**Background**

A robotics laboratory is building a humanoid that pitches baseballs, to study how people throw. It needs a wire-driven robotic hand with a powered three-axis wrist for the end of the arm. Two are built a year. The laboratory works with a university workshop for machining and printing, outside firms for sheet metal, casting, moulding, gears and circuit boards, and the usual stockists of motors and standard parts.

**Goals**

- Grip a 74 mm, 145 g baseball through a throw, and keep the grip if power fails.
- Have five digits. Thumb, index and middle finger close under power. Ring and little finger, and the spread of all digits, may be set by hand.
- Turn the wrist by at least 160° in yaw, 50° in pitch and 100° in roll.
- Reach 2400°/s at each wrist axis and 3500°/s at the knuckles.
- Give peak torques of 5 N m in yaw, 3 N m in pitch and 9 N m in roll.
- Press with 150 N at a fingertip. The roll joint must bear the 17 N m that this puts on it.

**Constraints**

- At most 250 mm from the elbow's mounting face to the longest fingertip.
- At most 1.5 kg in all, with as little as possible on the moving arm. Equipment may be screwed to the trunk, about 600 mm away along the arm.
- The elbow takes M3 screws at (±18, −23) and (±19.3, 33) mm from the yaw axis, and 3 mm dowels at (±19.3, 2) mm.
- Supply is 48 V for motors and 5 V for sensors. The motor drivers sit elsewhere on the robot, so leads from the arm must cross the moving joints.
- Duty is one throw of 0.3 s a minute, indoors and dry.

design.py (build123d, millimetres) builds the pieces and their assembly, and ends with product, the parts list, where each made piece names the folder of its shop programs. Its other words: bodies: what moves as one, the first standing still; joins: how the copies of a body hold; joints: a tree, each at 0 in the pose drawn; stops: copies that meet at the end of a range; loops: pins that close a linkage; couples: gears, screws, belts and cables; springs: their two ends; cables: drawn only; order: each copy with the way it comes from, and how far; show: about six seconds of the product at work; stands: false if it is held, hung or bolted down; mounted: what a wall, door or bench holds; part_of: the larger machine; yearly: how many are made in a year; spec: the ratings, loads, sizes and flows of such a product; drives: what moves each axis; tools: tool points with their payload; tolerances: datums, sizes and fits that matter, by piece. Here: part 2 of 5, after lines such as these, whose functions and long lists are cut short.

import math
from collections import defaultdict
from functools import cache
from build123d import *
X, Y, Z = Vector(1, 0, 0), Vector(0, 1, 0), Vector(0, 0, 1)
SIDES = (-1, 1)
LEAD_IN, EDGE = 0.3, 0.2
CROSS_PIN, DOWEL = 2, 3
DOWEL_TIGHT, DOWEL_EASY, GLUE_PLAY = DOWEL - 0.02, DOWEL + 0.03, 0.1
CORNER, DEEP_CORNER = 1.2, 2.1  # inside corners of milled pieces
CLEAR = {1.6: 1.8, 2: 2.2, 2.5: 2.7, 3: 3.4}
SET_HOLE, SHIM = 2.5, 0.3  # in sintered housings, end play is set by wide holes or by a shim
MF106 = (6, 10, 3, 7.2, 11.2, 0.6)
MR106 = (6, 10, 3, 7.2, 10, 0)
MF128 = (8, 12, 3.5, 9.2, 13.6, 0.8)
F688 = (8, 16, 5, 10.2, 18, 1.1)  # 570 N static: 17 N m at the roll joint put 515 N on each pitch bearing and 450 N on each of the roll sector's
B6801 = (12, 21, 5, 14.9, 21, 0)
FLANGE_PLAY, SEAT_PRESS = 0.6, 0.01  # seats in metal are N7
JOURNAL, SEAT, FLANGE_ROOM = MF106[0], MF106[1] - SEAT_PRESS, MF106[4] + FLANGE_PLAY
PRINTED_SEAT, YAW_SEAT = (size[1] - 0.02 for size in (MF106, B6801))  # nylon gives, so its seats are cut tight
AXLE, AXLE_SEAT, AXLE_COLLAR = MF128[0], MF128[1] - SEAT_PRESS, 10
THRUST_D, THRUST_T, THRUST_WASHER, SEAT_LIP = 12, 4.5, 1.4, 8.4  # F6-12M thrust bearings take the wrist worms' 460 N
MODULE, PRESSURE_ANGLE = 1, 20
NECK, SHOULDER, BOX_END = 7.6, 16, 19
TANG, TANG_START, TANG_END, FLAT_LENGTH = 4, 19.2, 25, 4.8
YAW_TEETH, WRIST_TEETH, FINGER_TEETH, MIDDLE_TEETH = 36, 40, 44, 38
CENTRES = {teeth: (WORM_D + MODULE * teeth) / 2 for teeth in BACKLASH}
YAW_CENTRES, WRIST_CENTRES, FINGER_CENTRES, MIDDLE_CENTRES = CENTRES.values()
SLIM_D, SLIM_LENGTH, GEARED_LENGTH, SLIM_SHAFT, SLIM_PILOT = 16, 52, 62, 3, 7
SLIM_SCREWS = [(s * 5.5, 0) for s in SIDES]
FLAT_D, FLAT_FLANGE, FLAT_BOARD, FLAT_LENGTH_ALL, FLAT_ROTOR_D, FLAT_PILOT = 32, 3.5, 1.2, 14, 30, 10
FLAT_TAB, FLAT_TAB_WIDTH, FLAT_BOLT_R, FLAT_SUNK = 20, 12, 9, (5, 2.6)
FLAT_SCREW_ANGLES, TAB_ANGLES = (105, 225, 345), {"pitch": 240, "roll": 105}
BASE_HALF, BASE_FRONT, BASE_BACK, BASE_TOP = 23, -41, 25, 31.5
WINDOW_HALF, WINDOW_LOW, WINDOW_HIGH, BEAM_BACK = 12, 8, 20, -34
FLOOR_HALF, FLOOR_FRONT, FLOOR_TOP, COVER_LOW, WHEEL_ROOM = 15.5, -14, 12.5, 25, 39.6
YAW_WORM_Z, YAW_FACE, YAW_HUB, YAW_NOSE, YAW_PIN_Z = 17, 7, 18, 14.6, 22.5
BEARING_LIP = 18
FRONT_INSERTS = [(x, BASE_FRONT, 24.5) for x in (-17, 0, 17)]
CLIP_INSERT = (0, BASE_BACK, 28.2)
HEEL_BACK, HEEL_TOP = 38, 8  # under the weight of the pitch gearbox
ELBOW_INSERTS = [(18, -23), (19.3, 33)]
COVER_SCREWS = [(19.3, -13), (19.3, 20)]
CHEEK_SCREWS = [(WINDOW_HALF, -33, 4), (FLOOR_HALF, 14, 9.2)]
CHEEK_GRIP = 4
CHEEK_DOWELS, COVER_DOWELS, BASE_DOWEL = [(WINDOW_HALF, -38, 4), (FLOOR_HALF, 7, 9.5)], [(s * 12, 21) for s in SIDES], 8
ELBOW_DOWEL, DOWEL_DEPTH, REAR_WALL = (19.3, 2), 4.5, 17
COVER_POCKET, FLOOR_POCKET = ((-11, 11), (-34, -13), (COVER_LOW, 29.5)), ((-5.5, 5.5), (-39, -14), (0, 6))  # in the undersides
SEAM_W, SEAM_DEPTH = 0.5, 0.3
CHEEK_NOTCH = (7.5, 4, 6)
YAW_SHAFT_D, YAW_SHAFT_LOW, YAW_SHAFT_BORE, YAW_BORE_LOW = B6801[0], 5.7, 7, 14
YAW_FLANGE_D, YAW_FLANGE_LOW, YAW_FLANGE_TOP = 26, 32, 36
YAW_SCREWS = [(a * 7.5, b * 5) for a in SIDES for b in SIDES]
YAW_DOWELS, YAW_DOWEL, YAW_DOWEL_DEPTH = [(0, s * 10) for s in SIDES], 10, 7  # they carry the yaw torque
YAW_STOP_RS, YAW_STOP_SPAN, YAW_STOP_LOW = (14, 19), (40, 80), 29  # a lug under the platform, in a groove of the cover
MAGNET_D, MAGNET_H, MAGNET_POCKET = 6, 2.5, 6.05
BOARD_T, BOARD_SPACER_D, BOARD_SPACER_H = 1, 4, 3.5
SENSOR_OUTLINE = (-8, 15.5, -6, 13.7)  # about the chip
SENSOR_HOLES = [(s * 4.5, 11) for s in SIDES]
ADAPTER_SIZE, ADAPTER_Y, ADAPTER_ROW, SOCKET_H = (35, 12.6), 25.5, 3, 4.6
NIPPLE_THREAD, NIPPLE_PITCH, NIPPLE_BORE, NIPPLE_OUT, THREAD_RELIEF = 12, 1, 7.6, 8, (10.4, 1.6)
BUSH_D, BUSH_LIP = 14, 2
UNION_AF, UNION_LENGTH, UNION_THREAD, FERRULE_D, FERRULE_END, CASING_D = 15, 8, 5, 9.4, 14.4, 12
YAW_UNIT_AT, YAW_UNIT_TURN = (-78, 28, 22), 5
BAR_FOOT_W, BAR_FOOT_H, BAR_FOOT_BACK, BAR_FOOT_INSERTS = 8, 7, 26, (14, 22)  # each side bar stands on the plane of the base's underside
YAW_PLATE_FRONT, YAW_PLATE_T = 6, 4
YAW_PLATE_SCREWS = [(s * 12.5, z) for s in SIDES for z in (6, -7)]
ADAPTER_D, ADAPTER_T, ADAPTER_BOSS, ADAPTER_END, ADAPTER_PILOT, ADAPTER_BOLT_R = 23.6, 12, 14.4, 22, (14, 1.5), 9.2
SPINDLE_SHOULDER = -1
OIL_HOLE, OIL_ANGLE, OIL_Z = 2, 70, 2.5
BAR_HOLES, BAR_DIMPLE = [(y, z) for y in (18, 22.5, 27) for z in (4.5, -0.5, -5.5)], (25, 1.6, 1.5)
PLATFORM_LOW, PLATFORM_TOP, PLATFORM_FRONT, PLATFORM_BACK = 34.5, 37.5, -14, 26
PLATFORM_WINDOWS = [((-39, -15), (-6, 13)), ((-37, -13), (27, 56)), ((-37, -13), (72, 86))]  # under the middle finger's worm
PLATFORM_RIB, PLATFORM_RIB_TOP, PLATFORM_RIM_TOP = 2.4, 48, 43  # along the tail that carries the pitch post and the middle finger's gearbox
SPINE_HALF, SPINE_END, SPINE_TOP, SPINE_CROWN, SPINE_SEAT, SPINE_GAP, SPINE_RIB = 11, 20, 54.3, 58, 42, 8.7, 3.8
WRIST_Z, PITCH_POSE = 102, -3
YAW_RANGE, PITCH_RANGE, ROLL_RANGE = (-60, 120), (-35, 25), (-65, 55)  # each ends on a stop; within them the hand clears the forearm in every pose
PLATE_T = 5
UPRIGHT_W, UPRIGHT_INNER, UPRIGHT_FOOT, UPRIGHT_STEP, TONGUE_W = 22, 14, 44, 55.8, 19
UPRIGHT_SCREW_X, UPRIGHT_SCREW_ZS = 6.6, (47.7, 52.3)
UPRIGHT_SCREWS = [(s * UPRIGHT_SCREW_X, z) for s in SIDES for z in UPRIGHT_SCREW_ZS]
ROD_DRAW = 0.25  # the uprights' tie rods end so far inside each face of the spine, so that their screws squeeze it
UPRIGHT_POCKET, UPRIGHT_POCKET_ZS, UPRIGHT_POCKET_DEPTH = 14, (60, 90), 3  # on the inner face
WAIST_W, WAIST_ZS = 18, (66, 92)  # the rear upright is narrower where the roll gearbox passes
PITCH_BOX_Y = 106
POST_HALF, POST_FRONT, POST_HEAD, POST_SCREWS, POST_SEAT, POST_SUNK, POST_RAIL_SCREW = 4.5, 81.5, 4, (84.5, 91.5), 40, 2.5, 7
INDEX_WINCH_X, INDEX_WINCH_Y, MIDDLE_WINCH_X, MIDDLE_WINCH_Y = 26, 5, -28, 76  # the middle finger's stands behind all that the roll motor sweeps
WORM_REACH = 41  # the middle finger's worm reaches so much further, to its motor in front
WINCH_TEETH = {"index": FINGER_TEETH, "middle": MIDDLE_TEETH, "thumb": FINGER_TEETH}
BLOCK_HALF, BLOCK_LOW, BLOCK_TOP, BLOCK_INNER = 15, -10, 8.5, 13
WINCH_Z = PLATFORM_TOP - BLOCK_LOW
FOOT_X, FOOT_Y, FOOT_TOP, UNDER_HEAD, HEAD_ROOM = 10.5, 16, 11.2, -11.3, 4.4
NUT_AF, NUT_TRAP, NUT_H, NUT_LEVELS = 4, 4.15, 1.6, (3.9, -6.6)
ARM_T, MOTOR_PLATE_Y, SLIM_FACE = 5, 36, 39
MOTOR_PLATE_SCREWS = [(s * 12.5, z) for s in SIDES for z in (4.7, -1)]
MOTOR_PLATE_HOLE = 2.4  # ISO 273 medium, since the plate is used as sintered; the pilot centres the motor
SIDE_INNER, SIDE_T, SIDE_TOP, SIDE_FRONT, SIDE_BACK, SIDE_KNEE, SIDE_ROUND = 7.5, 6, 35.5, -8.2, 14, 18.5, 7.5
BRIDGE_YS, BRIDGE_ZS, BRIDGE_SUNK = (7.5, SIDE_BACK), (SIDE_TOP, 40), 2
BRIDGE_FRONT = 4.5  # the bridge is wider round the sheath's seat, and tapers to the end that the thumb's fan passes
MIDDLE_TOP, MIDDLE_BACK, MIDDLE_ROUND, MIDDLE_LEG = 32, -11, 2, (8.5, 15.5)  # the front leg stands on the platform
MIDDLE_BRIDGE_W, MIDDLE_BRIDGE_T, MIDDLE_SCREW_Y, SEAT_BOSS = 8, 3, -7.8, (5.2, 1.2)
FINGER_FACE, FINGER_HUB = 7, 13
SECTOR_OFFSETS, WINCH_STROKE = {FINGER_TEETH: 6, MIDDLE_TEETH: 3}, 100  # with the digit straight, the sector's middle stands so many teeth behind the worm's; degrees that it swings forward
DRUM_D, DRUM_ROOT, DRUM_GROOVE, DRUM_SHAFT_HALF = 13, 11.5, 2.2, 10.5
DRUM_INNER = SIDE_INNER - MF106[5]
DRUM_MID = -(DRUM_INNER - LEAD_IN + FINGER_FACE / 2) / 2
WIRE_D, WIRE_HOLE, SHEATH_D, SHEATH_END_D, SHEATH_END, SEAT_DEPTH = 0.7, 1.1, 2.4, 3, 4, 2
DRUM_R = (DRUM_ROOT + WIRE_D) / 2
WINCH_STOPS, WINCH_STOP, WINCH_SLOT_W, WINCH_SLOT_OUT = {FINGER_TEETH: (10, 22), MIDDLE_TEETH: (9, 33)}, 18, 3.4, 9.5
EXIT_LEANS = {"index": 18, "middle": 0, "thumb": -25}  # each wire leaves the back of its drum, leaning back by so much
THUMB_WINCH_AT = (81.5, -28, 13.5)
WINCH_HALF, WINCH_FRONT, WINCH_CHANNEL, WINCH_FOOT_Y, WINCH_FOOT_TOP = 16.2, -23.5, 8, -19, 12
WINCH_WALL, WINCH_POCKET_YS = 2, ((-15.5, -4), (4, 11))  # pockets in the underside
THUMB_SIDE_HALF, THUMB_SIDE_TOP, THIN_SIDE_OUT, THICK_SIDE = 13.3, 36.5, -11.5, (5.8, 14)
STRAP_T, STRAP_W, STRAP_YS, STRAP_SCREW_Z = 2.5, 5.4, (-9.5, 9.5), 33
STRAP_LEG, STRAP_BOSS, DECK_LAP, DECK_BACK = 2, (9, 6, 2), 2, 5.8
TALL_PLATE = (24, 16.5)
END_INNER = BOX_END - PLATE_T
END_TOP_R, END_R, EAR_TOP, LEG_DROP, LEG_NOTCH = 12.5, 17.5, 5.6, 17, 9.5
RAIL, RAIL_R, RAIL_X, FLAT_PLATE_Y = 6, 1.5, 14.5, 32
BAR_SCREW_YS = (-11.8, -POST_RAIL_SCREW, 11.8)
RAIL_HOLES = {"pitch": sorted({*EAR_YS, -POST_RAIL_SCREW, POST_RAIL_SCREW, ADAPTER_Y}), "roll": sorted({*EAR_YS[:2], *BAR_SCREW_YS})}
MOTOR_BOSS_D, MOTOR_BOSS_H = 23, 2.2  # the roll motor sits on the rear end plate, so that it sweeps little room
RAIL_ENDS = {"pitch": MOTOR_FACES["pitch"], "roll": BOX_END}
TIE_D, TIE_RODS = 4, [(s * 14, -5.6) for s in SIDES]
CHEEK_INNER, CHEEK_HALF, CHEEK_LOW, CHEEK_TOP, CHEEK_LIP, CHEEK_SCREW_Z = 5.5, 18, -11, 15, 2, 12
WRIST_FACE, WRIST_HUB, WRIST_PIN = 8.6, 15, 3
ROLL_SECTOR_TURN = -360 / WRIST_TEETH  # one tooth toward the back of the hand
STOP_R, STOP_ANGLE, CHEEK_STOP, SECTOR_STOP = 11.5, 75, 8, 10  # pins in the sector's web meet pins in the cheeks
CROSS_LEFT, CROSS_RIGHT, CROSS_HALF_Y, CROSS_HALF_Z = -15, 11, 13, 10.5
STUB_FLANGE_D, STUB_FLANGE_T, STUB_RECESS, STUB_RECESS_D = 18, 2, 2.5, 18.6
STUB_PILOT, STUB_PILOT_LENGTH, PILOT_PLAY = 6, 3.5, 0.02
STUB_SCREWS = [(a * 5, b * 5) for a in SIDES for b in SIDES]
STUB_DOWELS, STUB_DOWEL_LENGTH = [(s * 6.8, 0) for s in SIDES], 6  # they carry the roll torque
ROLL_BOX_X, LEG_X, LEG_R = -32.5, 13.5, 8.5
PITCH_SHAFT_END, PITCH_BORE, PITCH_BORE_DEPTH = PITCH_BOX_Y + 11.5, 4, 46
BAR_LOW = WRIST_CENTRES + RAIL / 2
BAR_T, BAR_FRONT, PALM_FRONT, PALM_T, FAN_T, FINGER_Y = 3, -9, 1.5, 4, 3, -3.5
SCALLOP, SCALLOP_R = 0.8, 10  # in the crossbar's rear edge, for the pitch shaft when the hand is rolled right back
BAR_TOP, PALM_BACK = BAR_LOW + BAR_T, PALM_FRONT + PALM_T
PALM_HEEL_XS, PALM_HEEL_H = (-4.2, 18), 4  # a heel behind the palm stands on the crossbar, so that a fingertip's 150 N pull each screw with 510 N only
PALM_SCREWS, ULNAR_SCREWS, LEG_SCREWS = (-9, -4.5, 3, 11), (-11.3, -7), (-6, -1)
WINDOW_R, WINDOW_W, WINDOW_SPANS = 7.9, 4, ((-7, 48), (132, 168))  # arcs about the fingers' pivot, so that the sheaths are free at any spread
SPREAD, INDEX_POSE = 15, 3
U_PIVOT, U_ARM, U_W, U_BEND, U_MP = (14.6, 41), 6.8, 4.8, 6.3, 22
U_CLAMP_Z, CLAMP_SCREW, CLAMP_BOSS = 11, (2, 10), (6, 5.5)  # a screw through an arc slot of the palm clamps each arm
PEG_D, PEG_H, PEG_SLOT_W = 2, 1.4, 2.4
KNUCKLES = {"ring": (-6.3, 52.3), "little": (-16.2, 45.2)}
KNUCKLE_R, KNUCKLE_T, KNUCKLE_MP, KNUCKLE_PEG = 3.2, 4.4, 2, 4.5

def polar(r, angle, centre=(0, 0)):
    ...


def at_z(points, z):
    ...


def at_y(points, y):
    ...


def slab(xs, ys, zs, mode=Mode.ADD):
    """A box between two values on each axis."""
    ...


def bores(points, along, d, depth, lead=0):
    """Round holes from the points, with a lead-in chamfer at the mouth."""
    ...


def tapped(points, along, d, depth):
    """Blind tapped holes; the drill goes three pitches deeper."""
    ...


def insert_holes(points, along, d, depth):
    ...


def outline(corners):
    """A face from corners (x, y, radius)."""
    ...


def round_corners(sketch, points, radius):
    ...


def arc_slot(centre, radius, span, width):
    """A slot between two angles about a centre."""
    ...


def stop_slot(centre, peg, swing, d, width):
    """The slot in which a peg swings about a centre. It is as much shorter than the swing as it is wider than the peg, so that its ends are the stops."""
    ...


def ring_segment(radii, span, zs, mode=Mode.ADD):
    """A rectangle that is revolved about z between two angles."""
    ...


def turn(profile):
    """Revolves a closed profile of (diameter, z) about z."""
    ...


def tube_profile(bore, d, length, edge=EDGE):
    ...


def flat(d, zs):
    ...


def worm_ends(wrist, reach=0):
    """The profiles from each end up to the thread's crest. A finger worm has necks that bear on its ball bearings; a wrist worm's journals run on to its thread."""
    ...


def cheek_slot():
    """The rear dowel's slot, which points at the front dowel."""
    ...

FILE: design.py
@cache
def make_base_cheek(side):
    worm = (side * WINDOW_HALF, -YAW_CENTRES, YAW_WORM_Z)
    with BuildPart() as cheek:
        slab((side * WINDOW_HALF, side * BASE_HALF), (BASE_FRONT, BASE_BACK), (0, COVER_LOW))
        slab((side * FLOOR_HALF, side * BASE_HALF), (BASE_BACK, HEEL_BACK), (0, HEEL_TOP))
        slab((0, side * BASE_HALF), (BASE_FRONT, BEAM_BACK), (WINDOW_HIGH, COVER_LOW), Mode.SUBTRACT)
        slab((0, side * FLOOR_HALF), (FLOOR_FRONT, BASE_BACK), (0, COVER_LOW), Mode.SUBTRACT)
        bores([(0, 0, FLOOR_TOP)], Z, WHEEL_ROOM, COVER_LOW)
        for x, y, z in CHEEK_SCREWS:
            bores([(side * x, y, z)], side * X, CLEAR[2.5], BASE_HALF)
            bores([(side * (x + CHEEK_GRIP), y, z)], side * X, 5, BASE_HALF)
        bores([(side * x, y, 0) for x, y in COVER_SCREWS], Z, CLEAR[2.5], COVER_LOW)
        bores([(side * x, y, 0) for x, y in COVER_SCREWS], Z, 5, CHEEK_GRIP)
        insert_holes([(side * x, y, 0) for x, y in ELBOW_INSERTS], Z, 3, 6)
        bores([(side * ELBOW_DOWEL[0], ELBOW_DOWEL[1], 0)], Z, DOWEL_EASY, DOWEL_DEPTH)
        bores([(side * x, y, z) for x, y, z in CHEEK_DOWELS[:1]], side * X, DOWEL_EASY, BASE_HALF)
        extrude(cheek_slot(), BASE_HALF, dir=side * X, mode=Mode.SUBTRACT)
        if side < 0:
            bores([worm], -X, BUSH_D, BASE_HALF - BUSH_LIP - WINDOW_HALF)
            bores([worm], -X, NIPPLE_THREAD + 0.3, BASE_HALF)
            slab((-BASE_HALF, CHEEK_NOTCH[0] - BASE_HALF), (BASE_FRONT, BASE_FRONT + CHEEK_NOTCH[1]), (WINDOW_HIGH - CHEEK_NOTCH[2], WINDOW_HIGH), Mode.SUBTRACT)
        else:
            bores([worm], X, THRUST_D + 0.4, END_INNER - WINDOW_HALF)
            bores([worm], X, SEAT_LIP, BASE_HALF)
            bores([(BASE_HALF, *worm[1:])], -X, PRINTED_SEAT, BASE_HALF - SHOULDER, LEAD_IN)
    return cheek.part


COVER_INSERTS = [(s * x, y, COVER_LOW) for s in SIDES for x, y in COVER_SCREWS]


@cache
def make_base_cover():
    with BuildPart() as cover:
        slab((-BASE_HALF, BASE_HALF), (BASE_FRONT, BASE_BACK), (COVER_LOW, BASE_TOP))
        slab((-BASE_HALF, BASE_HALF), (BASE_FRONT, BEAM_BACK), (WINDOW_HIGH, BASE_TOP))
        chamfer(cover.faces().sort_by(Axis.Z)[-1].edges(), LEAD_IN)
        bores([(0, 0, COVER_LOW)], Z, YAW_SEAT, B6801[2], LEAD_IN)
        bores([(0, 0, COVER_LOW)], Z, BEARING_LIP, BASE_TOP)
        insert_holes(FRONT_INSERTS, Y, 3, 5.5)
        insert_holes(COVER_INSERTS, Z, 2.5, 5)
        insert_holes([CLIP_INSERT], -Y, 2, 4.5)
        slab(*COVER_POCKET, Mode.SUBTRACT)
        bores(at_z(COVER_DOWELS, COVER_LOW), Z, DOWEL_EASY, DOWEL_DEPTH)
        ring_segment((YAW_STOP_RS[0] - 0.3, YAW_STOP_RS[1] + 0.3), [a + b for a, b in zip(YAW_STOP_SPAN, YAW_RANGE)], (YAW_STOP_LOW - 0.3, BASE_TOP), Mode.SUBTRACT)
        for side in SIDES:
            slab([side * WINDOW_HALF + s * SEAM_W / 2 for s in SIDES], (BEAM_BACK, 0), (BASE_TOP - SEAM_DEPTH, BASE_TOP), Mode.SUBTRACT)
    return cover.part


YAW_SHAFT_PROFILE = [(YAW_SHAFT_D - 2 * LEAD_IN, YAW_SHAFT_LOW), (YAW_SHAFT_D, YAW_SHAFT_LOW + LEAD_IN), (YAW_SHAFT_D, COVER_LOW + B6801[2]), (YAW_NOSE, COVER_LOW + B6801[2]),
                     (YAW_NOSE, YAW_FLANGE_LOW), (YAW_FLANGE_D, YAW_FLANGE_LOW), (YAW_FLANGE_D, YAW_FLANGE_TOP - LEAD_IN), (YAW_FLANGE_D - 2 * LEAD_IN, YAW_FLANGE_TOP)]


@cache
def make_yaw_shaft():
    with BuildPart() as shaft:
        turn([(0, YAW_SHAFT_LOW), *YAW_SHAFT_PROFILE, (0, YAW_FLANGE_TOP)])
        bores([(0, 0, YAW_SHAFT_LOW)], Z, MAGNET_POCKET, MAGNET_H)
        bores([(0, 0, YAW_BORE_LOW)], Z, YAW_SHAFT_BORE, YAW_FLANGE_TOP)
        bores([(-YAW_SHAFT_D / 2, 0, YAW_PIN_Z)], X, CROSS_PIN, YAW_SHAFT_D)
        bores(at_z(YAW_SCREWS, YAW_FLANGE_LOW), Z, 3, YAW_FLANGE_TOP)
        bores(at_z(YAW_DOWELS, YAW_FLANGE_LOW), Z, DOWEL_TIGHT, YAW_FLANGE_TOP)
    return shaft.part


def thread_end(z):
    """From the tip at z: chamfer and crest of an M12 x 1 nose."""
    return [(NIPPLE_THREAD - 1.4, z), (NIPPLE_THREAD, z - 0.7)]


def thread_relief(z):
    """The relief in front of a shoulder at z."""
    return [(NIPPLE_THREAD, z + THREAD_RELIEF[1]), (THREAD_RELIEF[0], z + THREAD_RELIEF[1]), (THREAD_RELIEF[0], z)]


BUSH_END, BUSH_FLOOR = END_INNER - BASE_HALF, BOX_END - BASE_HALF
BUSH_BODY = [(NIPPLE_THREAD, 0), (NIPPLE_THREAD, -BUSH_LIP), (BUSH_D - 0.1 - 2 * LEAD_IN, -BUSH_LIP), (BUSH_D - 0.1, -BUSH_LIP - LEAD_IN), (BUSH_D - 0.1, BUSH_END)]
BUSH_INSIDE = [(SEAT + 2 * EDGE, BUSH_END), (SEAT, BUSH_END + EDGE), (SEAT, BUSH_FLOOR), (NIPPLE_BORE, BUSH_FLOOR)]


@cache
def make_shaft_nipple():
    """A bush that goes into the left cheek from inside: it seats the worm's ball bearing, backs its thrust bearing and takes the casing's union nut."""
    with BuildPart() as nipple:
        turn([(NIPPLE_BORE, NIPPLE_OUT), *thread_end(NIPPLE_OUT), *thread_relief(0), *BUSH_BODY, *BUSH_INSIDE])
    return nipple.part


def board_blank(x0, x1, y0, y1, holes):
    with BuildSketch() as blank:
        with Locations(((x0 + x1) / 2, (y0 + y1) / 2)):
            Rectangle(x1 - x0, y1 - y0)
        with Locations(*holes):
            Circle(CLEAR[2] / 2, mode=Mode.SUBTRACT)
    extrude(blank.sketch, BOARD_T)


@cache
def make_sensor_board():
    with BuildPart() as board:
        board_blank(*SENSOR_OUTLINE, SENSOR_HOLES)
    return board.part


ADAPTER_OUTLINE = [s * size / 2 for size in ADAPTER_SIZE for s in SIDES]
ADAPTER_HOLES = [(s * RAIL_X, 0) for s in SIDES]


@cache
def make_adapter_board():
    with BuildPart() as board:
        board_blank(*ADAPTER_OUTLINE, ADAPTER_HOLES)
    return board.part


SPACERS = {"board": (CLEAR[2], BOARD_SPACER_D, BOARD_SPACER_H), "drum": (JOURNAL + 0.1, NECK, DRUM_INNER - FINGER_FACE / 2),
           "pitch": (AXLE + 0.1, AXLE_COLLAR, BOX_END - F688[2] - CROSS_HALF_Y)}


@cache
def make_spacer(kind):
    with BuildPart() as spacer:
        turn(tube_profile(*SPACERS[kind]))
    return spacer.part


# ---------------------------------------------------------------- yaw motor unit

ADAPTER_BOLTS = [polar(ADAPTER_BOLT_R, a) for a in range(30, 390, 60)]
ADAPTER_RELIEF = ADAPTER_END - UNION_THREAD - THREAD_RELIEF[1]
ADAPTER_BODY = [(ADAPTER_BOSS, ADAPTER_RELIEF), (ADAPTER_BOSS, ADAPTER_T), (ADAPTER_D - 1, ADAPTER_T), (ADAPTER_D, ADAPTER_T - 0.5), (ADAPTER_D, 0)]
ADAPTER_SPIGOT = [(ADAPTER_PILOT[0] - 0.03, 0), (ADAPTER_PILOT[0] - 0.03, LEAD_IN - ADAPTER_PILOT[1]), (ADAPTER_PILOT[0] - 0.03 - 2 * LEAD_IN, -ADAPTER_PILOT[1])]
ADAPTER_SEAT, OIL_WAY = YAW_PLATE_FRONT - SPINDLE_SHOULDER + MF106[5], X.rotate(Axis.Z, OIL_ANGLE)


@cache
def make_shaft_adapter():
    with BuildPart() as adapter:
        turn([(NIPPLE_BORE, ADAPTER_END), *thread_end(ADAPTER_END), *thread_relief(ADAPTER_RELIEF), *ADAPTER_BODY, *ADAPTER_SPIGOT, (NIPPLE_BORE, -ADAPTER_PILOT[1])])
        bores([(0, 0, ADAPTER_SEAT)], -Z, FLANGE_ROOM, ADAPTER_T)
        bores([(0, 0, ADAPTER_SEAT)], Z, SEAT, MF106[2], LEAD_IN)
        bores(at_z(ADAPTER_BOLTS, 0), Z, CLEAR[2], ADAPTER_T)
        bores([(0, 0, OIL_Z)], OIL_WAY, OIL_HOLE, ADAPTER_D)
    return adapter.part


SPINDLE_FRONT = [(d, SPINDLE_SHOULDER + SHOULDER - z) for d, z in worm_ends(False)[1][:7]]
SPINDLE_REAR = [*worm_ends(False)[1][:3], (NECK, TANG_START)]


@cache
def make_drive_spindle():
    tip = SPINDLE_FRONT[0][1]
    with BuildPart() as spindle:
        turn([(0, tip), *SPINDLE_FRONT, *SPINDLE_REAR[::-1], (0, TANG_END)])
        flat(TANG, (TANG_END - FLAT_LENGTH, TANG_END))
        flat(TANG, (tip, tip + FLAT_LENGTH))
    return spindle.part


def yaw_plate_outline():
    with BuildSketch() as plate:
        with Locations((0, (BLOCK_LOW + BLOCK_TOP) / 2)):
            Rectangle(2 * BLOCK_HALF, BLOCK_TOP - BLOCK_LOW)
        Circle(ADAPTER_D / 2)
        round_corners(plate, [(s * math.sqrt(ADAPTER_D ** 2 / 4 - z * z), z) for s in SIDES for z in (BLOCK_LOW, BLOCK_TOP)], 3.5)
    return plate.sketch


@cache
def make_yaw_front_plate():
    with BuildPart() as plate:
        extrude(yaw_plate_outline(), YAW_PLATE_T)
        bores([(0, 0, YAW_PLATE_T)], -Z, ADAPTER_PILOT[0], YAW_PLATE_T, LEAD_IN)
        bores(at_z(ADAPTER_BOLTS, 0), Z, 2, YAW_PLATE_T)
        bores(at_z(YAW_PLATE_SCREWS, 0), Z, CLEAR[2], YAW_PLATE_T)
    return plate.part


@cache
def make_yaw_side_bar():
    front, sole = YAW_PLATE_FRONT + YAW_PLATE_T, -YAW_UNIT_AT[2]
    with BuildPart() as bar:
        slab((-ARM_T / 2, ARM_T / 2), (front, MOTOR_PLATE_Y), (BLOCK_LOW, BLOCK_TOP))
        slab((-ARM_T / 2, ARM_T / 2), (front, BAR_FOOT_BACK), (sole, BLOCK_LOW))
        slab((-BAR_FOOT_W / 2, BAR_FOOT_W / 2), (front, BAR_FOOT_BACK), (sole, sole + BAR_FOOT_H))
        insert_holes([(0, y, sole) for y in BAR_FOOT_INSERTS], Z, 3, 6)
        insert_holes([(0, front, z) for x, z in YAW_PLATE_SCREWS if x > 0], Y, 2, 5)
        insert_holes([(0, MOTOR_PLATE_Y, z) for x, z in MOTOR_PLATE_SCREWS if x > 0], -Y, 2, 5.5)
        bores([(-ARM_T / 2, y, z) for y, z in BAR_HOLES], X, CLEAR[2.5], ARM_T)
        bores([(0, BAR_DIMPLE[0], BLOCK_TOP)], -Z, *BAR_DIMPLE[1:])
    return bar.part


# ---------------------------------------------------------------- forearm and finger gearboxes

WINCHES = {"index": Pos(INDEX_WINCH_X, INDEX_WINCH_Y, WINCH_Z), "middle": Pos(MIDDLE_WINCH_X, MIDDLE_WINCH_Y, WINCH_Z) * Rot(0, 0, 180), "thumb": Pos(*THUMB_WINCH_AT)}
FEET = [(a * FOOT_X, b * FOOT_Y) for a in SIDES for b in SIDES]
MIDDLE_LEGS = [(s * FOOT_X, sum(MIDDLE_LEG) / 2) for s in SIDES]
UNDER_FEET = {"index": FEET, "middle": [(x, y + WORM_REACH if y > 0 else y) for x, y in FEET] + MIDDLE_LEGS}  # screws from under the platform
TOP_FEET = {"index": FEET, "middle": [(x, y) for x, y in FEET if y < 0]}
POST_BACK = PITCH_BOX_Y - RAIL_X + RAIL / 2
POST_TOP = WRIST_Z - BAR_LOW

@cache
def make_platform():
    feet, tail = [(WINCHES[digit] * Pos(x, y, UNDER_HEAD)).position for digit, places in UNDER_FEET.items() for x, y in places], MIDDLE_WINCH_Y + BOX_END
    left, right = MIDDLE_WINCH_X - BLOCK_HALF, INDEX_WINCH_X + BLOCK_HALF
    with BuildPart() as platform:
        slab((left, right), (PLATFORM_FRONT, PLATFORM_BACK), (PLATFORM_LOW, PLATFORM_TOP))
        slab((left, POST_HALF), (0, tail), (PLATFORM_LOW, PLATFORM_TOP))
        slab((-PLATFORM_RIB / 2, PLATFORM_RIB / 2), (SPINE_END, POST_FRONT - EDGE), (PLATFORM_LOW, PLATFORM_RIB_TOP))
        slab((-POST_HALF, POST_HALF), (POST_FRONT - 1, tail), (PLATFORM_LOW, POST_SEAT))
        slab((left, left + PLATFORM_RIB / 2), (PLATFORM_BACK, tail - SIDE_T - EDGE), (PLATFORM_LOW, PLATFORM_RIM_TOP))
        slab((-SPINE_HALF, SPINE_HALF), (-SPINE_END, SPINE_END), (PLATFORM_LOW, SPINE_TOP))
        slab((-SPINE_HALF, SPINE_HALF), (-UPRIGHT_INNER, UPRIGHT_INNER), (PLATFORM_LOW, SPINE_CROWN))
        ring_segment(YAW_STOP_RS, YAW_STOP_SPAN, (YAW_STOP_LOW, PLATFORM_LOW))
        for side in SIDES:
            slab((-TONGUE_W / 2 - 0.1, TONGUE_W / 2 + 0.1), (side * UPRIGHT_INNER, side * SPINE_END), (UPRIGHT_FOOT, SPINE_TOP), Mode.SUBTRACT)
            slab((side * SPINE_RIB, side * SPINE_HALF), (-SPINE_GAP, SPINE_GAP), (SPINE_SEAT, SPINE_CROWN), Mode.SUBTRACT)
            with BuildSketch(Plane.XZ):  # two tie rods join the uprights through each slot
                SlotArc(Edge.make_line(*[(side * UPRIGHT_SCREW_X, z) for z in UPRIGHT_SCREW_ZS]), TIE_D + 0.1)
            extrude(amount=UPRIGHT_INNER, both=True, mode=Mode.SUBTRACT)
        bores([(0, 0, PLATFORM_LOW)], Z, YAW_FLANGE_D + 0.2, YAW_FLANGE_TOP - PLATFORM_LOW, LEAD_IN)
        bores(at_z(YAW_SCREWS, SPINE_SEAT), -Z, CLEAR[3], SPINE_SEAT - PLATFORM_LOW)
        bores(at_z(YAW_DOWELS, YAW_FLANGE_TOP), Z, DOWEL_EASY, YAW_DOWEL_DEPTH)
        bores(feet, Z, SET_HOLE, PLATFORM_TOP)
        bores(feet, -Z, HEAD_ROOM, PLATFORM_TOP)
        for foot in feet:
            if foot.Y < 0:
                slab((foot.X - HEAD_ROOM / 2, foot.X + HEAD_ROOM / 2), (PLATFORM_FRONT, foot.Y), (PLATFORM_LOW, foot.Z), Mode.SUBTRACT)
        bores([(0, y, PLATFORM_LOW) for y in POST_SCREWS], Z, CLEAR[2.5], POST_SEAT)
        bores([(0, y, PLATFORM_LOW) for y in POST_SCREWS], Z, 5, POST_SUNK)
        for xs, ys in PLATFORM_WINDOWS:
            slab(xs, ys, (PLATFORM_LOW, PLATFORM_TOP), Mode.SUBTRACT)
    return platform.part


@cache
def make_pitch_post():
    """Ties the pitch gearbox to the platform"""
    with BuildPart() as post:
        slab((-POST_HALF, POST_HALF), (POST_FRONT, POST_BACK), (POST_SEAT, POST_TOP))
        slab((-SPINE_HALF, SPINE_HALF), (POST_BACK - RAIL, POST_BACK), (POST_TOP - POST_HEAD, POST_TOP))
        bores([(s * POST_RAIL_SCREW, POST_BACK - RAIL / 2, POST_TOP) for s in SIDES], -Z, CLEAR[2], POST_HEAD)
        insert_holes([(0, y, POST_SEAT) for y in POST_SCREWS], Z, 2.5, 6)
    return post.part


def pillow_block(mouth):
    """A bearing block at the +y end of a worm, with traps for four M2 nuts that open toward the face at y = mouth."""
    seat = SHOULDER + MF106[5]
    slab((-BLOCK_HALF, BLOCK_HALF), (BLOCK_INNER, BOX_END), (BLOCK_LOW, BLOCK_TOP))
    bores([(0, BLOCK_INNER, 0)], Y, FLANGE_ROOM, seat - BLOCK_INNER)
    bores([(0, seat, 0)], Y, PRINTED_SEAT, BOX_END, LEAD_IN)
    bores([(-5, 0, FINGER_CENTRES)], X, MODULE * (FINGER_TEETH + 4), 10)
    for side in SIDES:
        bores([(side * FOOT_X, FOOT_Y, BLOCK_LOW)], Z, CLEAR[2], BLOCK_TOP - BLOCK_LOW)
        for z, (below, above) in zip(NUT_LEVELS, ((0.2, 0), (0, 0.2))):
            slab([side * FOOT_X + s * NUT_TRAP / 2 for s in SIDES], (FOOT_Y, mouth), (z - below, z + NUT_H + above), Mode.SUBTRACT)
            with BuildSketch() as trap:
                RegularPolygon(NUT_TRAP / 2, 6, major_radius=False, rotation=30)
            extrude(Pos(side * FOOT_X, FOOT_Y, z - below) * trap.sketch, NUT_H + below + above, mode=Mode.SUBTRACT)


@cache
def make_worm_block():
    with BuildPart() as block:
        pillow_block(BOX_END)
    return block.part


@cache
def make_motor_block():
    with BuildPart() as block:
        pillow_block(BLOCK_INNER)
        for side in SIDES:
            slab((side * (BLOCK_HALF - ARM_T), side * BLOCK_HALF), (BOX_END, MOTOR_PLATE_Y), (BLOCK_LOW, BLOCK_TOP))
        insert_holes(at_y(MOTOR_PLATE_SCREWS, MOTOR_PLATE_Y), -Y, 2, 5.5)
    return block.part


@cache
def make_motor_plate(tall=False):
    back = MOTOR_PLATE_Y + PLATE_T
    with BuildPart() as plate:
        slab((-BLOCK_HALF, BLOCK_HALF), (MOTOR_PLATE_Y, back), (BLOCK_LOW, BLOCK_TOP))
        if tall:
            slab((-TALL_PLATE[0] / 2, TALL_PLATE[0] / 2), (MOTOR_PLATE_Y, back), (0, TALL_PLATE[1]))
            slab((-SLIM_D / 2, SLIM_D / 2), (MOTOR_PLATE_Y, back), (BLOCK_TOP, TALL_PLATE[1]), Mode.SUBTRACT)
        slab((-SLIM_D / 2 - 0.2, SLIM_D / 2 + 0.2), (SLIM_FACE, back), (BLOCK_LOW, TALL_PLATE[1]), Mode.SUBTRACT)
        bores([(0, SLIM_FACE, 0)], -Y, SLIM_PILOT + 0.1, PLATE_T, LEAD_IN)
        bores(at_y(SLIM_SCREWS + MOTOR_PLATE_SCREWS, MOTOR_PLATE_Y), Y, MOTOR_PLATE_HOLE, PLATE_T)
    return plate.part


WIRE_SIDES = {"index": 1, "middle": -1, "thumb": 1}  # the wire leaves on the motor's side, or on the other one where the motor stands in front
DRUM_SIDES = {WINCH_TEETH[digit]: -side for digit, side in WIRE_SIDES.items()}  # the face of each sector that lies against its drum
SEAT_TOPS = {"index": BRIDGE_ZS[1], "middle": MIDDLE_TOP + MIDDLE_BRIDGE_T, "thumb": THUMB_SIDE_TOP + STRAP_T + STRAP_BOSS[2]}


def sector_turn(teeth):
    """The angle of a sector's middle, with the digit straight."""
    return SECTOR_OFFSETS[teeth] * 360 / teeth - 90


def about_drum(digit, r, angle):
    """A place in y and z; the angle counts from the side where the wire leaves, toward the top."""
    y, z = polar(r, angle)
    return WIRE_SIDES[digit] * y, z


def wire_exit(digit):
    """The floor of the ferrule's seat, and the way in which the wire runs from the drum through it."""
    y, z = about_drum(digit, DRUM_R, -EXIT_LEANS[digit])
    start, ahead = Vector(DRUM_MID, y, z + CENTRES[WINCH_TEETH[digit]]), Vector(0, *about_drum(digit, 1, 90 - EXIT_LEANS[digit]))
    return start + ahead * ((SEAT_TOPS[digit] - start.Z) / ahead.Z - SEAT_DEPTH), ahead


def sheath_seat(digit):
    floor, ahead = wire_exit(digit)
    bores([floor], ahead, SHEATH_END_D + GLUE_PLAY, 2 * SEAT_DEPTH)
    bores([floor], -ahead, WIRE_HOLE, 2 * SEAT_DEPTH)


def winch_slot(digit):
    """The slot in a side plate in which the sector's stop pin runs."""
    teeth = WINCH_TEETH[digit]
    peg = about_drum(digit, WINCH_STOPS[teeth][0], sector_turn(teeth) + WINCH_STOPS[teeth][1])
    return Plane.YZ * stop_slot((0, CENTRES[teeth]), peg, sorted((-WIRE_SIDES[digit] * WINCH_STROKE, 0)), DOWEL, WINCH_SLOT_W)


def side_plate(digit, corners):
    """A plate with the drum's bearing seat, and the stop pin's slot in either face."""
    extrude(Plane.YZ * outline(corners), SIDE_T / 2, both=True)
    for side in SIDES:
        bores([(side * SIDE_T / 2, 0, CENTRES[WINCH_TEETH[digit]])], -side * X, PRINTED_SEAT, SIDE_T, LEAD_IN)
        extrude(Pos(side * SIDE_T / 2, 0, 0) * winch_slot(digit), WINCH_SLOT_OUT - SIDE_INNER, dir=-side * X, mode=Mode.SUBTRACT)


BRIDGE_SCREWS = {"index": (sum(BRIDGE_YS) / 2, BRIDGE_ZS[0], BRIDGE_ZS[1] - BRIDGE_SUNK), "middle": (MIDDLE_SCREW_Y, MIDDLE_TOP, SEAT_TOPS["middle"])}  # y, the insert's z and the head's


@cache
def make_side_plate():
    y, z, _ = BRIDGE_SCREWS["index"]
    with BuildPart() as plate:
        side_plate("index", [(-BOX_END, BLOCK_TOP, 0), (BOX_END, BLOCK_TOP, 0), (BOX_END, FOOT_TOP, 0), (BLOCK_INNER, FOOT_TOP, 0), (SIDE_BACK, SIDE_KNEE, 0), (SIDE_BACK, SIDE_TOP, 0),
                             (SIDE_FRONT, SIDE_TOP, SIDE_ROUND), (SIDE_FRONT, SIDE_KNEE, 0), (-BLOCK_INNER, FOOT_TOP, 0), (-BOX_END, FOOT_TOP, 0)])
        bores([(0, s * FOOT_Y, BLOCK_TOP) for s in SIDES], Z, SET_HOLE, FOOT_TOP)
        insert_holes([(0, y, z)], -Z, 2, 5)
    return plate.part


@cache
def make_middle_side_plate():
    """It stands on the worm block behind, and on a leg beside the worm in front."""
    (near, far), (y, z, _) = MIDDLE_LEG, BRIDGE_SCREWS["middle"]
    with BuildPart() as plate:
        side_plate("middle", [(-BOX_END, BLOCK_TOP, 0), (near, BLOCK_TOP, SIDE_T), (near, BLOCK_LOW, 0), (far, BLOCK_LOW, 0), (far, BLOCK_TOP, 0), (near, SIDE_KNEE, 0),
                              (near, MIDDLE_TOP, MIDDLE_ROUND), (MIDDLE_BACK, MIDDLE_TOP, 0), (MIDDLE_BACK, SIDE_KNEE, 0), (-BLOCK_INNER, FOOT_TOP, 0), (-BOX_END, FOOT_TOP, 0)])
        bores([(0, -FOOT_Y, BLOCK_TOP)], Z, SET_HOLE, FOOT_TOP)
        insert_holes([(0, y, z)], -Z, 2, 5)
        insert_holes([(0, (near + far) / 2, BLOCK_LOW)], Z, 2, 7.5)
    return plate.part


@cache
def make_bridge():
    half, (y, low, head) = SIDE_INNER + SIDE_T, BRIDGE_SCREWS["index"]
    with BuildPart() as bridge:
        with BuildSketch(Plane.XY.offset(low)):
            Polygon((-half, BRIDGE_FRONT), (0, BRIDGE_FRONT), (SIDE_INNER, BRIDGE_YS[0]), (half, BRIDGE_YS[0]), (half, BRIDGE_YS[1]), (-half, BRIDGE_YS[1]), align=None)
        extrude(amount=BRIDGE_ZS[1] - low)
        bores([(s * FOOT_X, y, low) for s in SIDES], Z, SET_HOLE, head - low)
        bores([(s * FOOT_X, y, head) for s in SIDES], Z, HEAD_ROOM, BRIDGE_SUNK)
        sheath_seat("index")
    return bridge.part


@cache
def make_middle_bridge():
    half, (y, low, top) = SIDE_INNER + SIDE_T, BRIDGE_SCREWS["middle"]
    with BuildPart() as bridge:
        slab((-half, half), (MIDDLE_BACK, MIDDLE_BACK + MIDDLE_BRIDGE_W), (low, top))
        slab((EDGE - SIDE_INNER, DRUM_MID + SEAT_BOSS[0] / 2), [s * SEAT_BOSS[0] / 2 - DRUM_R for s in SIDES], (low - SEAT_BOSS[1], low))
        bores([(s * FOOT_X, y, low) for s in SIDES], Z, SET_HOLE, top - low)
        sheath_seat("middle")
    return bridge.part


DRUM_SHORT = [(JOURNAL - 2 * LEAD_IN, -DRUM_SHAFT_HALF), (JOURNAL, LEAD_IN - DRUM_SHAFT_HALF), (JOURNAL, -DRUM_INNER), (NECK, -DRUM_INNER), (NECK, LEAD_IN - DRUM_INNER),
              (DRUM_D, LEAD_IN - DRUM_INNER)]
DRUM_LONG = [(JOURNAL - 2 * LEAD_IN, DRUM_SHAFT_HALF), (JOURNAL, DRUM_SHAFT_HALF - LEAD_IN), (JOURNAL, -FINGER_FACE / 2), (DRUM_D, -FINGER_FACE / 2)]


@cache
def make_drum_shaft():
    low, high = (DRUM_MID + s * DRUM_GROOVE / 2 for s in SIDES)
    with BuildPart() as drum:
        turn([(0, -DRUM_SHAFT_HALF), *DRUM_SHORT, (DRUM_D, low), (DRUM_ROOT, low), (DRUM_ROOT, high), (DRUM_D, high), *DRUM_LONG[::-1], (0, DRUM_SHAFT_HALF)])
        bores([(0, -JOURNAL / 2, 0)], Y, CROSS_PIN, JOURNAL)
    return drum.part


# ---------------------------------------------------------------- thumb winch

WINCH_FEET = [(s * FOOT_X, WINCH_FOOT_Y) for s in SIDES]
WINCH_MOUNTS = [(s * 12, 0, -THUMB_WINCH_AT[2]) for s in SIDES]


@cache
def make_winch_base():
    low, seat = -THUMB_WINCH_AT[2], SHOULDER + MF106[5]
    with BuildPart() as base:
        slab((-WINCH_HALF, WINCH_HALF), (WINCH_FRONT, BLOCK_INNER), (low, BLOCK_TOP))
        slab((-WINCH_HALF, WINCH_HALF), (0, BOX_END), (low, BLOCK_LOW))
        slab((-WINCH_CHANNEL, WINCH_CHANNEL), (-BLOCK_INNER - 1, BLOCK_INNER), (-WINCH_CHANNEL, BLOCK_TOP), Mode.SUBTRACT)
        bores([(0, -seat, 0)], Y, FLANGE_ROOM, SHOULDER)
        bores([(0, -seat, 0)], -Y, PRINTED_SEAT, SHOULDER, LEAD_IN)
        insert_holes(at_z(WINCH_FEET, BLOCK_TOP), -Z, 2, 6.5)
        insert_holes(WINCH_MOUNTS, Z, 3, 6)
        slab((-WINCH_CHANNEL, WINCH_CHANNEL), (WINCH_FRONT + WINCH_WALL, BLOCK_INNER - WINCH_WALL), (low, -WINCH_CHANNEL - WINCH_WALL), Mode.SUBTRACT)
        for side in SIDES:
            for ys in WINCH_POCKET_YS:
                slab((side * (WINCH_CHANNEL + WINCH_WALL), side * (WINCH_HALF - WINCH_WALL)), ys, (low, BLOCK_TOP - WINCH_WALL), Mode.SUBTRACT)
        feet = [(x, y, UNDER_HEAD) for x, y in FEET if y > 0]
        bores(feet, Z, SET_HOLE, BLOCK_TOP)
        bores(feet, -Z, HEAD_ROOM, BLOCK_TOP)
    return base.part


@cache
def make_winch_side(side):
    wall, foot = ((THIN_SIDE_OUT, -SIDE_INNER), (-WINCH_HALF, -SIDE_INNER)) if side < 0 else (THICK_SIDE, THICK_SIDE)
    feet = [(side * FOOT_X, y, FOOT_TOP) for y in (WINCH_FOOT_Y, FOOT_Y)]
    with BuildPart() as plate:
        slab(foot, (WINCH_FRONT, BOX_END), (BLOCK_TOP, WINCH_FOOT_TOP))
        slab(wall, (-THUMB_SIDE_HALF, THUMB_SIDE_HALF), (BLOCK_TOP, THUMB_SIDE_TOP))
        bores([(side * SIDE_INNER, 0, FINGER_CENTRES)], side * X, PRINTED_SEAT, WINCH_HALF, LEAD_IN)
        extrude(winch_slot("thumb"), WINCH_SLOT_OUT, dir=side * X, mode=Mode.SUBTRACT)
        bores(feet, -Z, SET_HOLE, FOOT_TOP)
        bores(feet, Z, HEAD_ROOM, 1)
        if side < 0:
            insert_holes([(THIN_SIDE_OUT, y, STRAP_SCREW_Z) for y in STRAP_YS], X, 2, -THIN_SIDE_OUT)
        else:
            bores([(SIDE_INNER, 0, FINGER_CENTRES)], -X, FLANGE_ROOM - 0.3, SIDE_INNER)
            insert_holes([(FOOT_X, y, THUMB_SIDE_TOP) for y in STRAP_YS], -Z, 2, 5)
    return plate.part


@cache
def make_winch_strap(front=True):
    """The straps tie the sides together. The front one has a deck that lies on both sides, over the drum, and seats the sheath."""
    y, left, right, top = STRAP_YS[0 if front else 1], THIN_SIDE_OUT - STRAP_LEG, THICK_SIDE[1] + 1.6, THUMB_SIDE_TOP + STRAP_T
    ys, (floor, ahead) = [y + s * STRAP_W / 2 for s in SIDES], wire_exit("thumb")
    with BuildPart() as strap:
        slab((left, right), ys, (THUMB_SIDE_TOP, top))
        slab((left, THIN_SIDE_OUT), ys, (STRAP_SCREW_Z - 2.5, top))
        slab((THICK_SIDE[1] + 0.2, right), ys, (THUMB_SIDE_TOP - 2.5, top))
        bores([(FOOT_X, y, THUMB_SIDE_TOP)], Z, SET_HOLE, STRAP_T)
        bores([(left, y, STRAP_SCREW_Z)], X, CLEAR[2], STRAP_LEG)
        if front:
            slab((-SIDE_INNER - DECK_LAP, THICK_SIDE[0] + DECK_LAP), (y, DECK_BACK), (THUMB_SIDE_TOP, top))
            with Locations((DRUM_MID, (floor + ahead * SEAT_DEPTH).Y, top)):
                Cone(STRAP_BOSS[0] / 2, STRAP_BOSS[1] / 2, STRAP_BOSS[2], align=(Align.CENTER, Align.CENTER, Align.MIN))
            sheath_seat("thumb")
    return strap.part


# ---------------------------------------------------------------- wrist

def upright_outline(rear):
    step, foot, (low, high) = UPRIGHT_STEP - WRIST_Z, UPRIGHT_FOOT - WRIST_Z, (z - WRIST_Z for z in WAIST_ZS)
    with BuildSketch() as upright:
        Circle(UPRIGHT_W / 2)
        Rectangle(UPRIGHT_W, -step, align=(Align.CENTER, Align.MAX))
        Rectangle(TONGUE_W, -foot, align=(Align.CENTER, Align.MAX))
        round_corners(upright, [(s * TONGUE_W / 2, step) for s in SIDES], CORNER)
        if rear:
            with Locations(*[(s * (WAIST_W / 2 + PLATE_T), (low + high) / 2) for s in SIDES]):
                SlotCenterToCenter(high - low, 2 * PLATE_T, rotation=90, mode=Mode.SUBTRACT)
    return upright.sketch


def upright_pocket():
    low, high = (z - WRIST_Z for z in UPRIGHT_POCKET_ZS)
    with BuildSketch() as pocket:
        with Locations((0, (low + high) / 2)):
            RectangleRounded(UPRIGHT_POCKET, high - low, 4.5)
    return pocket.sketch


UPRIGHT_HOLES = [(x, z - WRIST_Z) for x, z in UPRIGHT_SCREWS]


def flanged_seat(size):
    """A bearing seat in a plate, sunk from the top so that the bearing ends flush with the underside."""
    floor = size[2] - size[5]
    bores([(0, 0, floor)], Z, size[4] + FLANGE_PLAY / 2, PLATE_T)
    bores([(0, 0, floor)], -Z, size[1] - SEAT_PRESS, PLATE_T, LEAD_IN)


@cache
def make_upright(rear=False):
    with BuildPart() as upright:
        extrude(upright_outline(rear), PLATE_T)
        flanged_seat(F688)
        extrude(Pos(0, 0, PLATE_T) * upright_pocket(), -UPRIGHT_POCKET_DEPTH, mode=Mode.SUBTRACT)
        bores(at_z(UPRIGHT_HOLES, 0), Z, CLEAR[2], PLATE_T)
    return upright.part


STUB_SEATS = {-1: CROSS_LEFT + STUB_RECESS, 1: CROSS_RIGHT - STUB_RECESS}
STUB_THREAD = 4.6


@cache
def make_cross_block():
    with BuildPart() as block:
        slab((CROSS_LEFT, CROSS_RIGHT), (-CROSS_HALF_Y, CROSS_HALF_Y), (-CROSS_HALF_Z, CROSS_HALF_Z))
        bores([(0, -CROSS_HALF_Y, 0)], Y, AXLE, 2 * CROSS_HALF_Y, LEAD_IN)
        bores([(0, 0, CROSS_HALF_Z)], -Z, WRIST_PIN, 2 * CROSS_HALF_Z)
        for side, x in STUB_SEATS.items():
            bores([(x + side * STUB_RECESS, 0, 0)], -side * X, STUB_RECESS_D, STUB_RECESS, LEAD_IN)
            bores([(x, 0, 0)], -side * X, STUB_PILOT, abs(x), LEAD_IN)
            tapped([(x, y, z) for y, z in STUB_SCREWS], -side * X, 2, STUB_THREAD)
        bores([(STUB_SEATS[-1], y, z) for z, y in STUB_DOWELS], X, CROSS_PIN, STUB_THREAD)
    return block.part


def stub_profile(side):
    """From the tip back to the flange's rim."""
    root = abs(STUB_SEATS[side])
    collar, tip = (-ROLL_BOX_X - CHEEK_INNER - PLATE_T - 1, -ROLL_BOX_X + CHEEK_INNER + PLATE_T) if side < 0 else (LEG_X - MF128[5], LEG_X + PLATE_T)
    collar, tip = collar - root, tip - root
    return [(AXLE - 2 * LEAD_IN, tip), (AXLE, tip - LEAD_IN), (AXLE, collar), (AXLE_COLLAR, collar), (AXLE_COLLAR, STUB_FLANGE_T), (STUB_FLANGE_D, STUB_FLANGE_T)]


STUB_FOOT = [(STUB_PILOT - PILOT_PLAY - 2 * LEAD_IN, -STUB_PILOT_LENGTH), (STUB_PILOT - PILOT_PLAY, LEAD_IN - STUB_PILOT_LENGTH), (STUB_PILOT - PILOT_PLAY, 0), (STUB_FLANGE_D, 0)]
STUB_PIN_WAY = Y.rotate(Axis.Z, -ROLL_SECTOR_TURN)
STUB_PIN = Z * (STUB_SEATS[-1] - ROLL_BOX_X) - STUB_PIN_WAY * (AXLE / 2)


@cache
def make_roll_stub(side):
    profile = stub_profile(side)
    with BuildPart() as stub:
        turn([(0, profile[0][1]), *profile, *STUB_FOOT[::-1], (0, -STUB_PILOT_LENGTH)])
        bores(at_z(STUB_SCREWS, 0), Z, CLEAR[2], STUB_FLANGE_T)
        if side < 0:
            bores([STUB_PIN], STUB_PIN_WAY, WRIST_PIN, AXLE)
            bores(at_z(STUB_DOWELS, 0), Z, CROSS_PIN, STUB_FLANGE_T)
    return stub.part


PITCH_PIN_WAYS = {0: X, PITCH_BOX_Y: Y.rotate(Axis.Z, -PITCH_POSE)}


@cache
def make_pitch_shaft():
    with BuildPart() as shaft:
        turn([(d, z - BOX_END) for d, z in tube_profile(0, AXLE, PITCH_SHAFT_END + BOX_END, LEAD_IN)])
        bores([(0, 0, PITCH_SHAFT_END)], -Z, MAGNET_POCKET, MAGNET_H)
        bores([(0, 0, PITCH_SHAFT_END)], -Z, PITCH_BORE, PITCH_BORE_DEPTH)
        for z, across in PITCH_PIN_WAYS.items():
            bores([Z * z - across * AXLE], across, WRIST_PIN, 2 * AXLE)
    return shaft.part


def end_plate_outline(legs):
    """About the worm's axis: a crown, two ears over the rails' notches and, on the bearing plates, two legs. The motor's plate ends flush with the motor."""
    outer = CHEEK_INNER + PLATE_T
    with BuildSketch() as plate:
        Circle(END_R if legs else FLAT_D / 2)
        Rectangle(2 * END_R, END_R, align=(Align.CENTER, Align.MIN), mode=Mode.SUBTRACT)
        Rectangle(2 * END_R, EAR_TOP, align=(Align.CENTER, Align.MIN))
        Circle(END_TOP_R)
        round_corners(plate, [(s * math.sqrt(END_TOP_R ** 2 - EAR_TOP ** 2), EAR_TOP) for s in SIDES], CORNER)
        with Locations(*[(s * (RAIL_X + RAIL / 2), -0.05) for s in SIDES]):
            RectangleRounded(2 * RAIL, RAIL + 0.1, CORNER, mode=Mode.SUBTRACT)
        if legs:
            Rectangle(2 * outer, LEG_DROP, align=(Align.CENTER, Align.MAX))
            with Locations((0, -LEG_NOTCH)):
                RectangleRounded(2 * CHEEK_INNER, END_R, CORNER, align=(Align.CENTER, Align.MAX), mode=Mode.SUBTRACT)
            round_corners(plate, [(s * outer, -math.sqrt(END_R ** 2 - outer ** 2)) for s in SIDES], 2)
    return plate.sketch


END_SCREWS = TIE_RODS + [(s * (CHEEK_INNER + PLATE_T / 2), CHEEK_SCREW_Z - WRIST_CENTRES) for s in SIDES]
EAR_HOLES = [(s * RAIL_X, EAR_TOP, PLATE_T / 2) for s in SIDES]


MOTOR_HOLES = {axis: [polar(FLAT_BOLT_R, 180 - tab - a) for a in FLAT_SCREW_ANGLES] for axis, tab in TAB_ANGLES.items()}


def motor_boss():
    with BuildSketch() as boss:
        Circle(MOTOR_BOSS_D / 2)
        with Locations((0, -LEG_NOTCH)):
            Rectangle(MOTOR_BOSS_D, END_R, align=(Align.CENTER, Align.MAX), mode=Mode.SUBTRACT)
    return boss.sketch


@cache
def make_end_plate(motor=False):
    """With a boss for the roll motor, whose pilot shares the bearing's bore."""
    boss = MOTOR_BOSS_H if motor else 0
    with BuildPart() as plate:
        extrude(end_plate_outline(True), PLATE_T)
        if motor:
            extrude(Pos(0, 0, PLATE_T) * motor_boss(), boss, dir=Z)
            bores(at_z(MOTOR_HOLES["roll"], 0), Z, CLEAR[2.5], PLATE_T + boss)
        bores([(0, 0, 0)], Z, SEAT_LIP, PLATE_T)
        bores([(0, 0, PLATE_T + boss)], -Z, SEAT, MR106[2] + boss, LEAD_IN)
        bores(at_z(END_SCREWS, 0), Z, CLEAR[2], PLATE_T)
        bores(EAR_HOLES, -Y, CLEAR[2], EAR_TOP)
    return plate.part


@cache
def make_flat_motor_plate():
    with BuildPart() as plate:
        extrude(end_plate_outline(False), PLATE_T)
        bores([(0, 0, PLATE_T)], -Z, FLAT_PILOT, PLATE_T, LEAD_IN)
        bores(at_z(MOTOR_HOLES["pitch"], 0), Z, CLEAR[2.5], PLATE_T)
        bores(at_z(MOTOR_HOLES["pitch"], 0), Z, *FLAT_SUNK)
        bores(EAR_HOLES, -Y, CLEAR[2], EAR_TOP)
    return plate.part


@cache
def make_rail(axis):
    with BuildPart() as rail:
        with BuildSketch(Plane.XZ.offset(BOX_END)):
            RectangleRounded(RAIL, RAIL, RAIL_R)
        extrude(amount=-(BOX_END + RAIL_ENDS[axis]))
        bores([(0, y, RAIL / 2) for y in RAIL_HOLES[axis]], -Z, 2, RAIL)
    return rail.part


TIE_THREAD = 6


@cache
def make_tie_rod(short=False):
    """It spaces a gearbox's end plates; the short one draws the uprights against the spine."""
    length = 2 * (UPRIGHT_INNER - ROD_DRAW if short else END_INNER)
    with BuildPart() as rod:
        turn(tube_profile(0, TIE_D, length))
        tapped([(0, 0, 0)], Z, 2, TIE_THREAD)
        tapped([(0, 0, length)], -Z, 2, TIE_THREAD)
    return rod.part


def cheek_outline():
    """A broad arc round the bearing, and a lip at each end on which an end plate's leg stands."""
    lip = WRIST_CENTRES - LEG_DROP
    with BuildSketch() as cheek:
        with BuildLine():
            half = [(CHEEK_HALF, lip - CHEEK_LIP), (CHEEK_HALF, lip), (END_INNER, lip), (END_INNER, CHEEK_TOP)]
            rim = Polyline(*half, *[(-x, y) for x, y in half[::-1]])
            ThreePointArc(rim @ 1, (0, CHEEK_LOW), rim @ 0)
        make_face()
        with Locations(*[(s * (END_INNER + CORNER), lip) for s in SIDES]):
            Circle(CORNER, mode=Mode.SUBTRACT)  # relief
    return cheek.sketch

CHEEK_TAPS, EDGE_THREAD = {s: (s * END_INNER, CHEEK_SCREW_Z, PLATE_T / 2) for s in SIDES}, 5.6
CHEEK_STOPS = [polar(STOP_R, 90 + s * STOP_ANGLE) for s in SIDES]


@cache
def make_cheek():
    with BuildPart() as cheek:
        extrude(cheek_outline(), PLATE_T)
        flanged_seat(F688)
        bores(at_z(SENSOR_HOLES, 0), Z, 2, PLATE_T)
        bores(at_z(CHEEK_STOPS, 0), Z, DOWEL_TIGHT, PLATE_T)
        for side, point in CHEEK_TAPS.items():
            tapped([point], -side * X, 2, EDGE_THREAD)
    return cheek.part


# ---------------------------------------------------------------- palm

def leg_outline():
    with BuildSketch() as leg:
        Circle(LEG_R)
        Rectangle(2 * LEG_R, BAR_LOW, align=(Align.CENTER, Align.MIN))
    return leg.sketch


LEG_TAPS = [(-y, BAR_LOW, PLATE_T / 2) for y in LEG_SCREWS]


@cache
def make_palm_leg():
    with BuildPart() as leg:
        extrude(leg_outline(), PLATE_T)
        bores([(0, 0, PLATE_T)], -Z, AXLE_SEAT, PLATE_T, LEAD_IN)
        tapped(LEG_TAPS, -Y, 2, EDGE_THREAD)
    return leg.part


RAIL_SCREWS = [(ROLL_BOX_X + RAIL_X, y) for y in BAR_SCREW_YS] + [(LEG_X + PLATE_T / 2, y) for y in LEG_SCREWS]
PLATE_SCREWS = [(x, PALM_FRONT + PALM_T / 2) for x in PALM_SCREWS] + [(x, PALM_BACK + PALM_T / 2) for x in ULNAR_SCREWS]


def crossbar_outline():
    left, right, half = ROLL_BOX_X + RAIL_X - RAIL / 2, LEG_X + PLATE_T, END_INNER - 0.1
    shelf = PALM_BACK + PALM_T
    with BuildSketch() as bar:
        add(outline([(left, -half, 0), (left + RAIL, -half, 0), (left + RAIL, BAR_FRONT, CORNER), (right, BAR_FRONT, 1), (right, shelf, 1),
                     (left + RAIL, shelf, CORNER), (left + RAIL, half, 0), (left, half, 0)]))
        with Locations((0, shelf + SCALLOP_R - SCALLOP)):
            Circle(SCALLOP_R, mode=Mode.SUBTRACT)
    return bar.sketch


@cache
def make_crossbar():
    with BuildPart() as bar:
        extrude(crossbar_outline(), BAR_T)
        bores(at_z(RAIL_SCREWS + PLATE_SCREWS, 0), Z, CLEAR[2], BAR_T)
    return bar.part


def clamp_slots():
    return [stop_slot(U_PIVOT, (s * U_ARM, U_CLAMP_Z), (-SPREAD, SPREAD), CLAMP_SCREW[0], CLEAR[CLAMP_SCREW[0]]) for s in SIDES]


def ulnar_peg_slots():
    return [stop_slot(pivot, (0, KNUCKLE_PEG), (-SPREAD, SPREAD), PEG_D, PEG_SLOT_W) for pivot in KNUCKLES.values()]


def sheath_windows():
    return [arc_slot(U_PIVOT, WINDOW_R, span, WINDOW_W) for span in WINDOW_SPANS]


def palm_heel():
    (left, right), top = PALM_HEEL_XS, BAR_TOP + PALM_HEEL_H
    return outline([(left, BAR_TOP, 0), (right, BAR_TOP, 0), (right, top, 0), (left, top, 0)])


PEG_DEPTH = PEG_H + 0.3
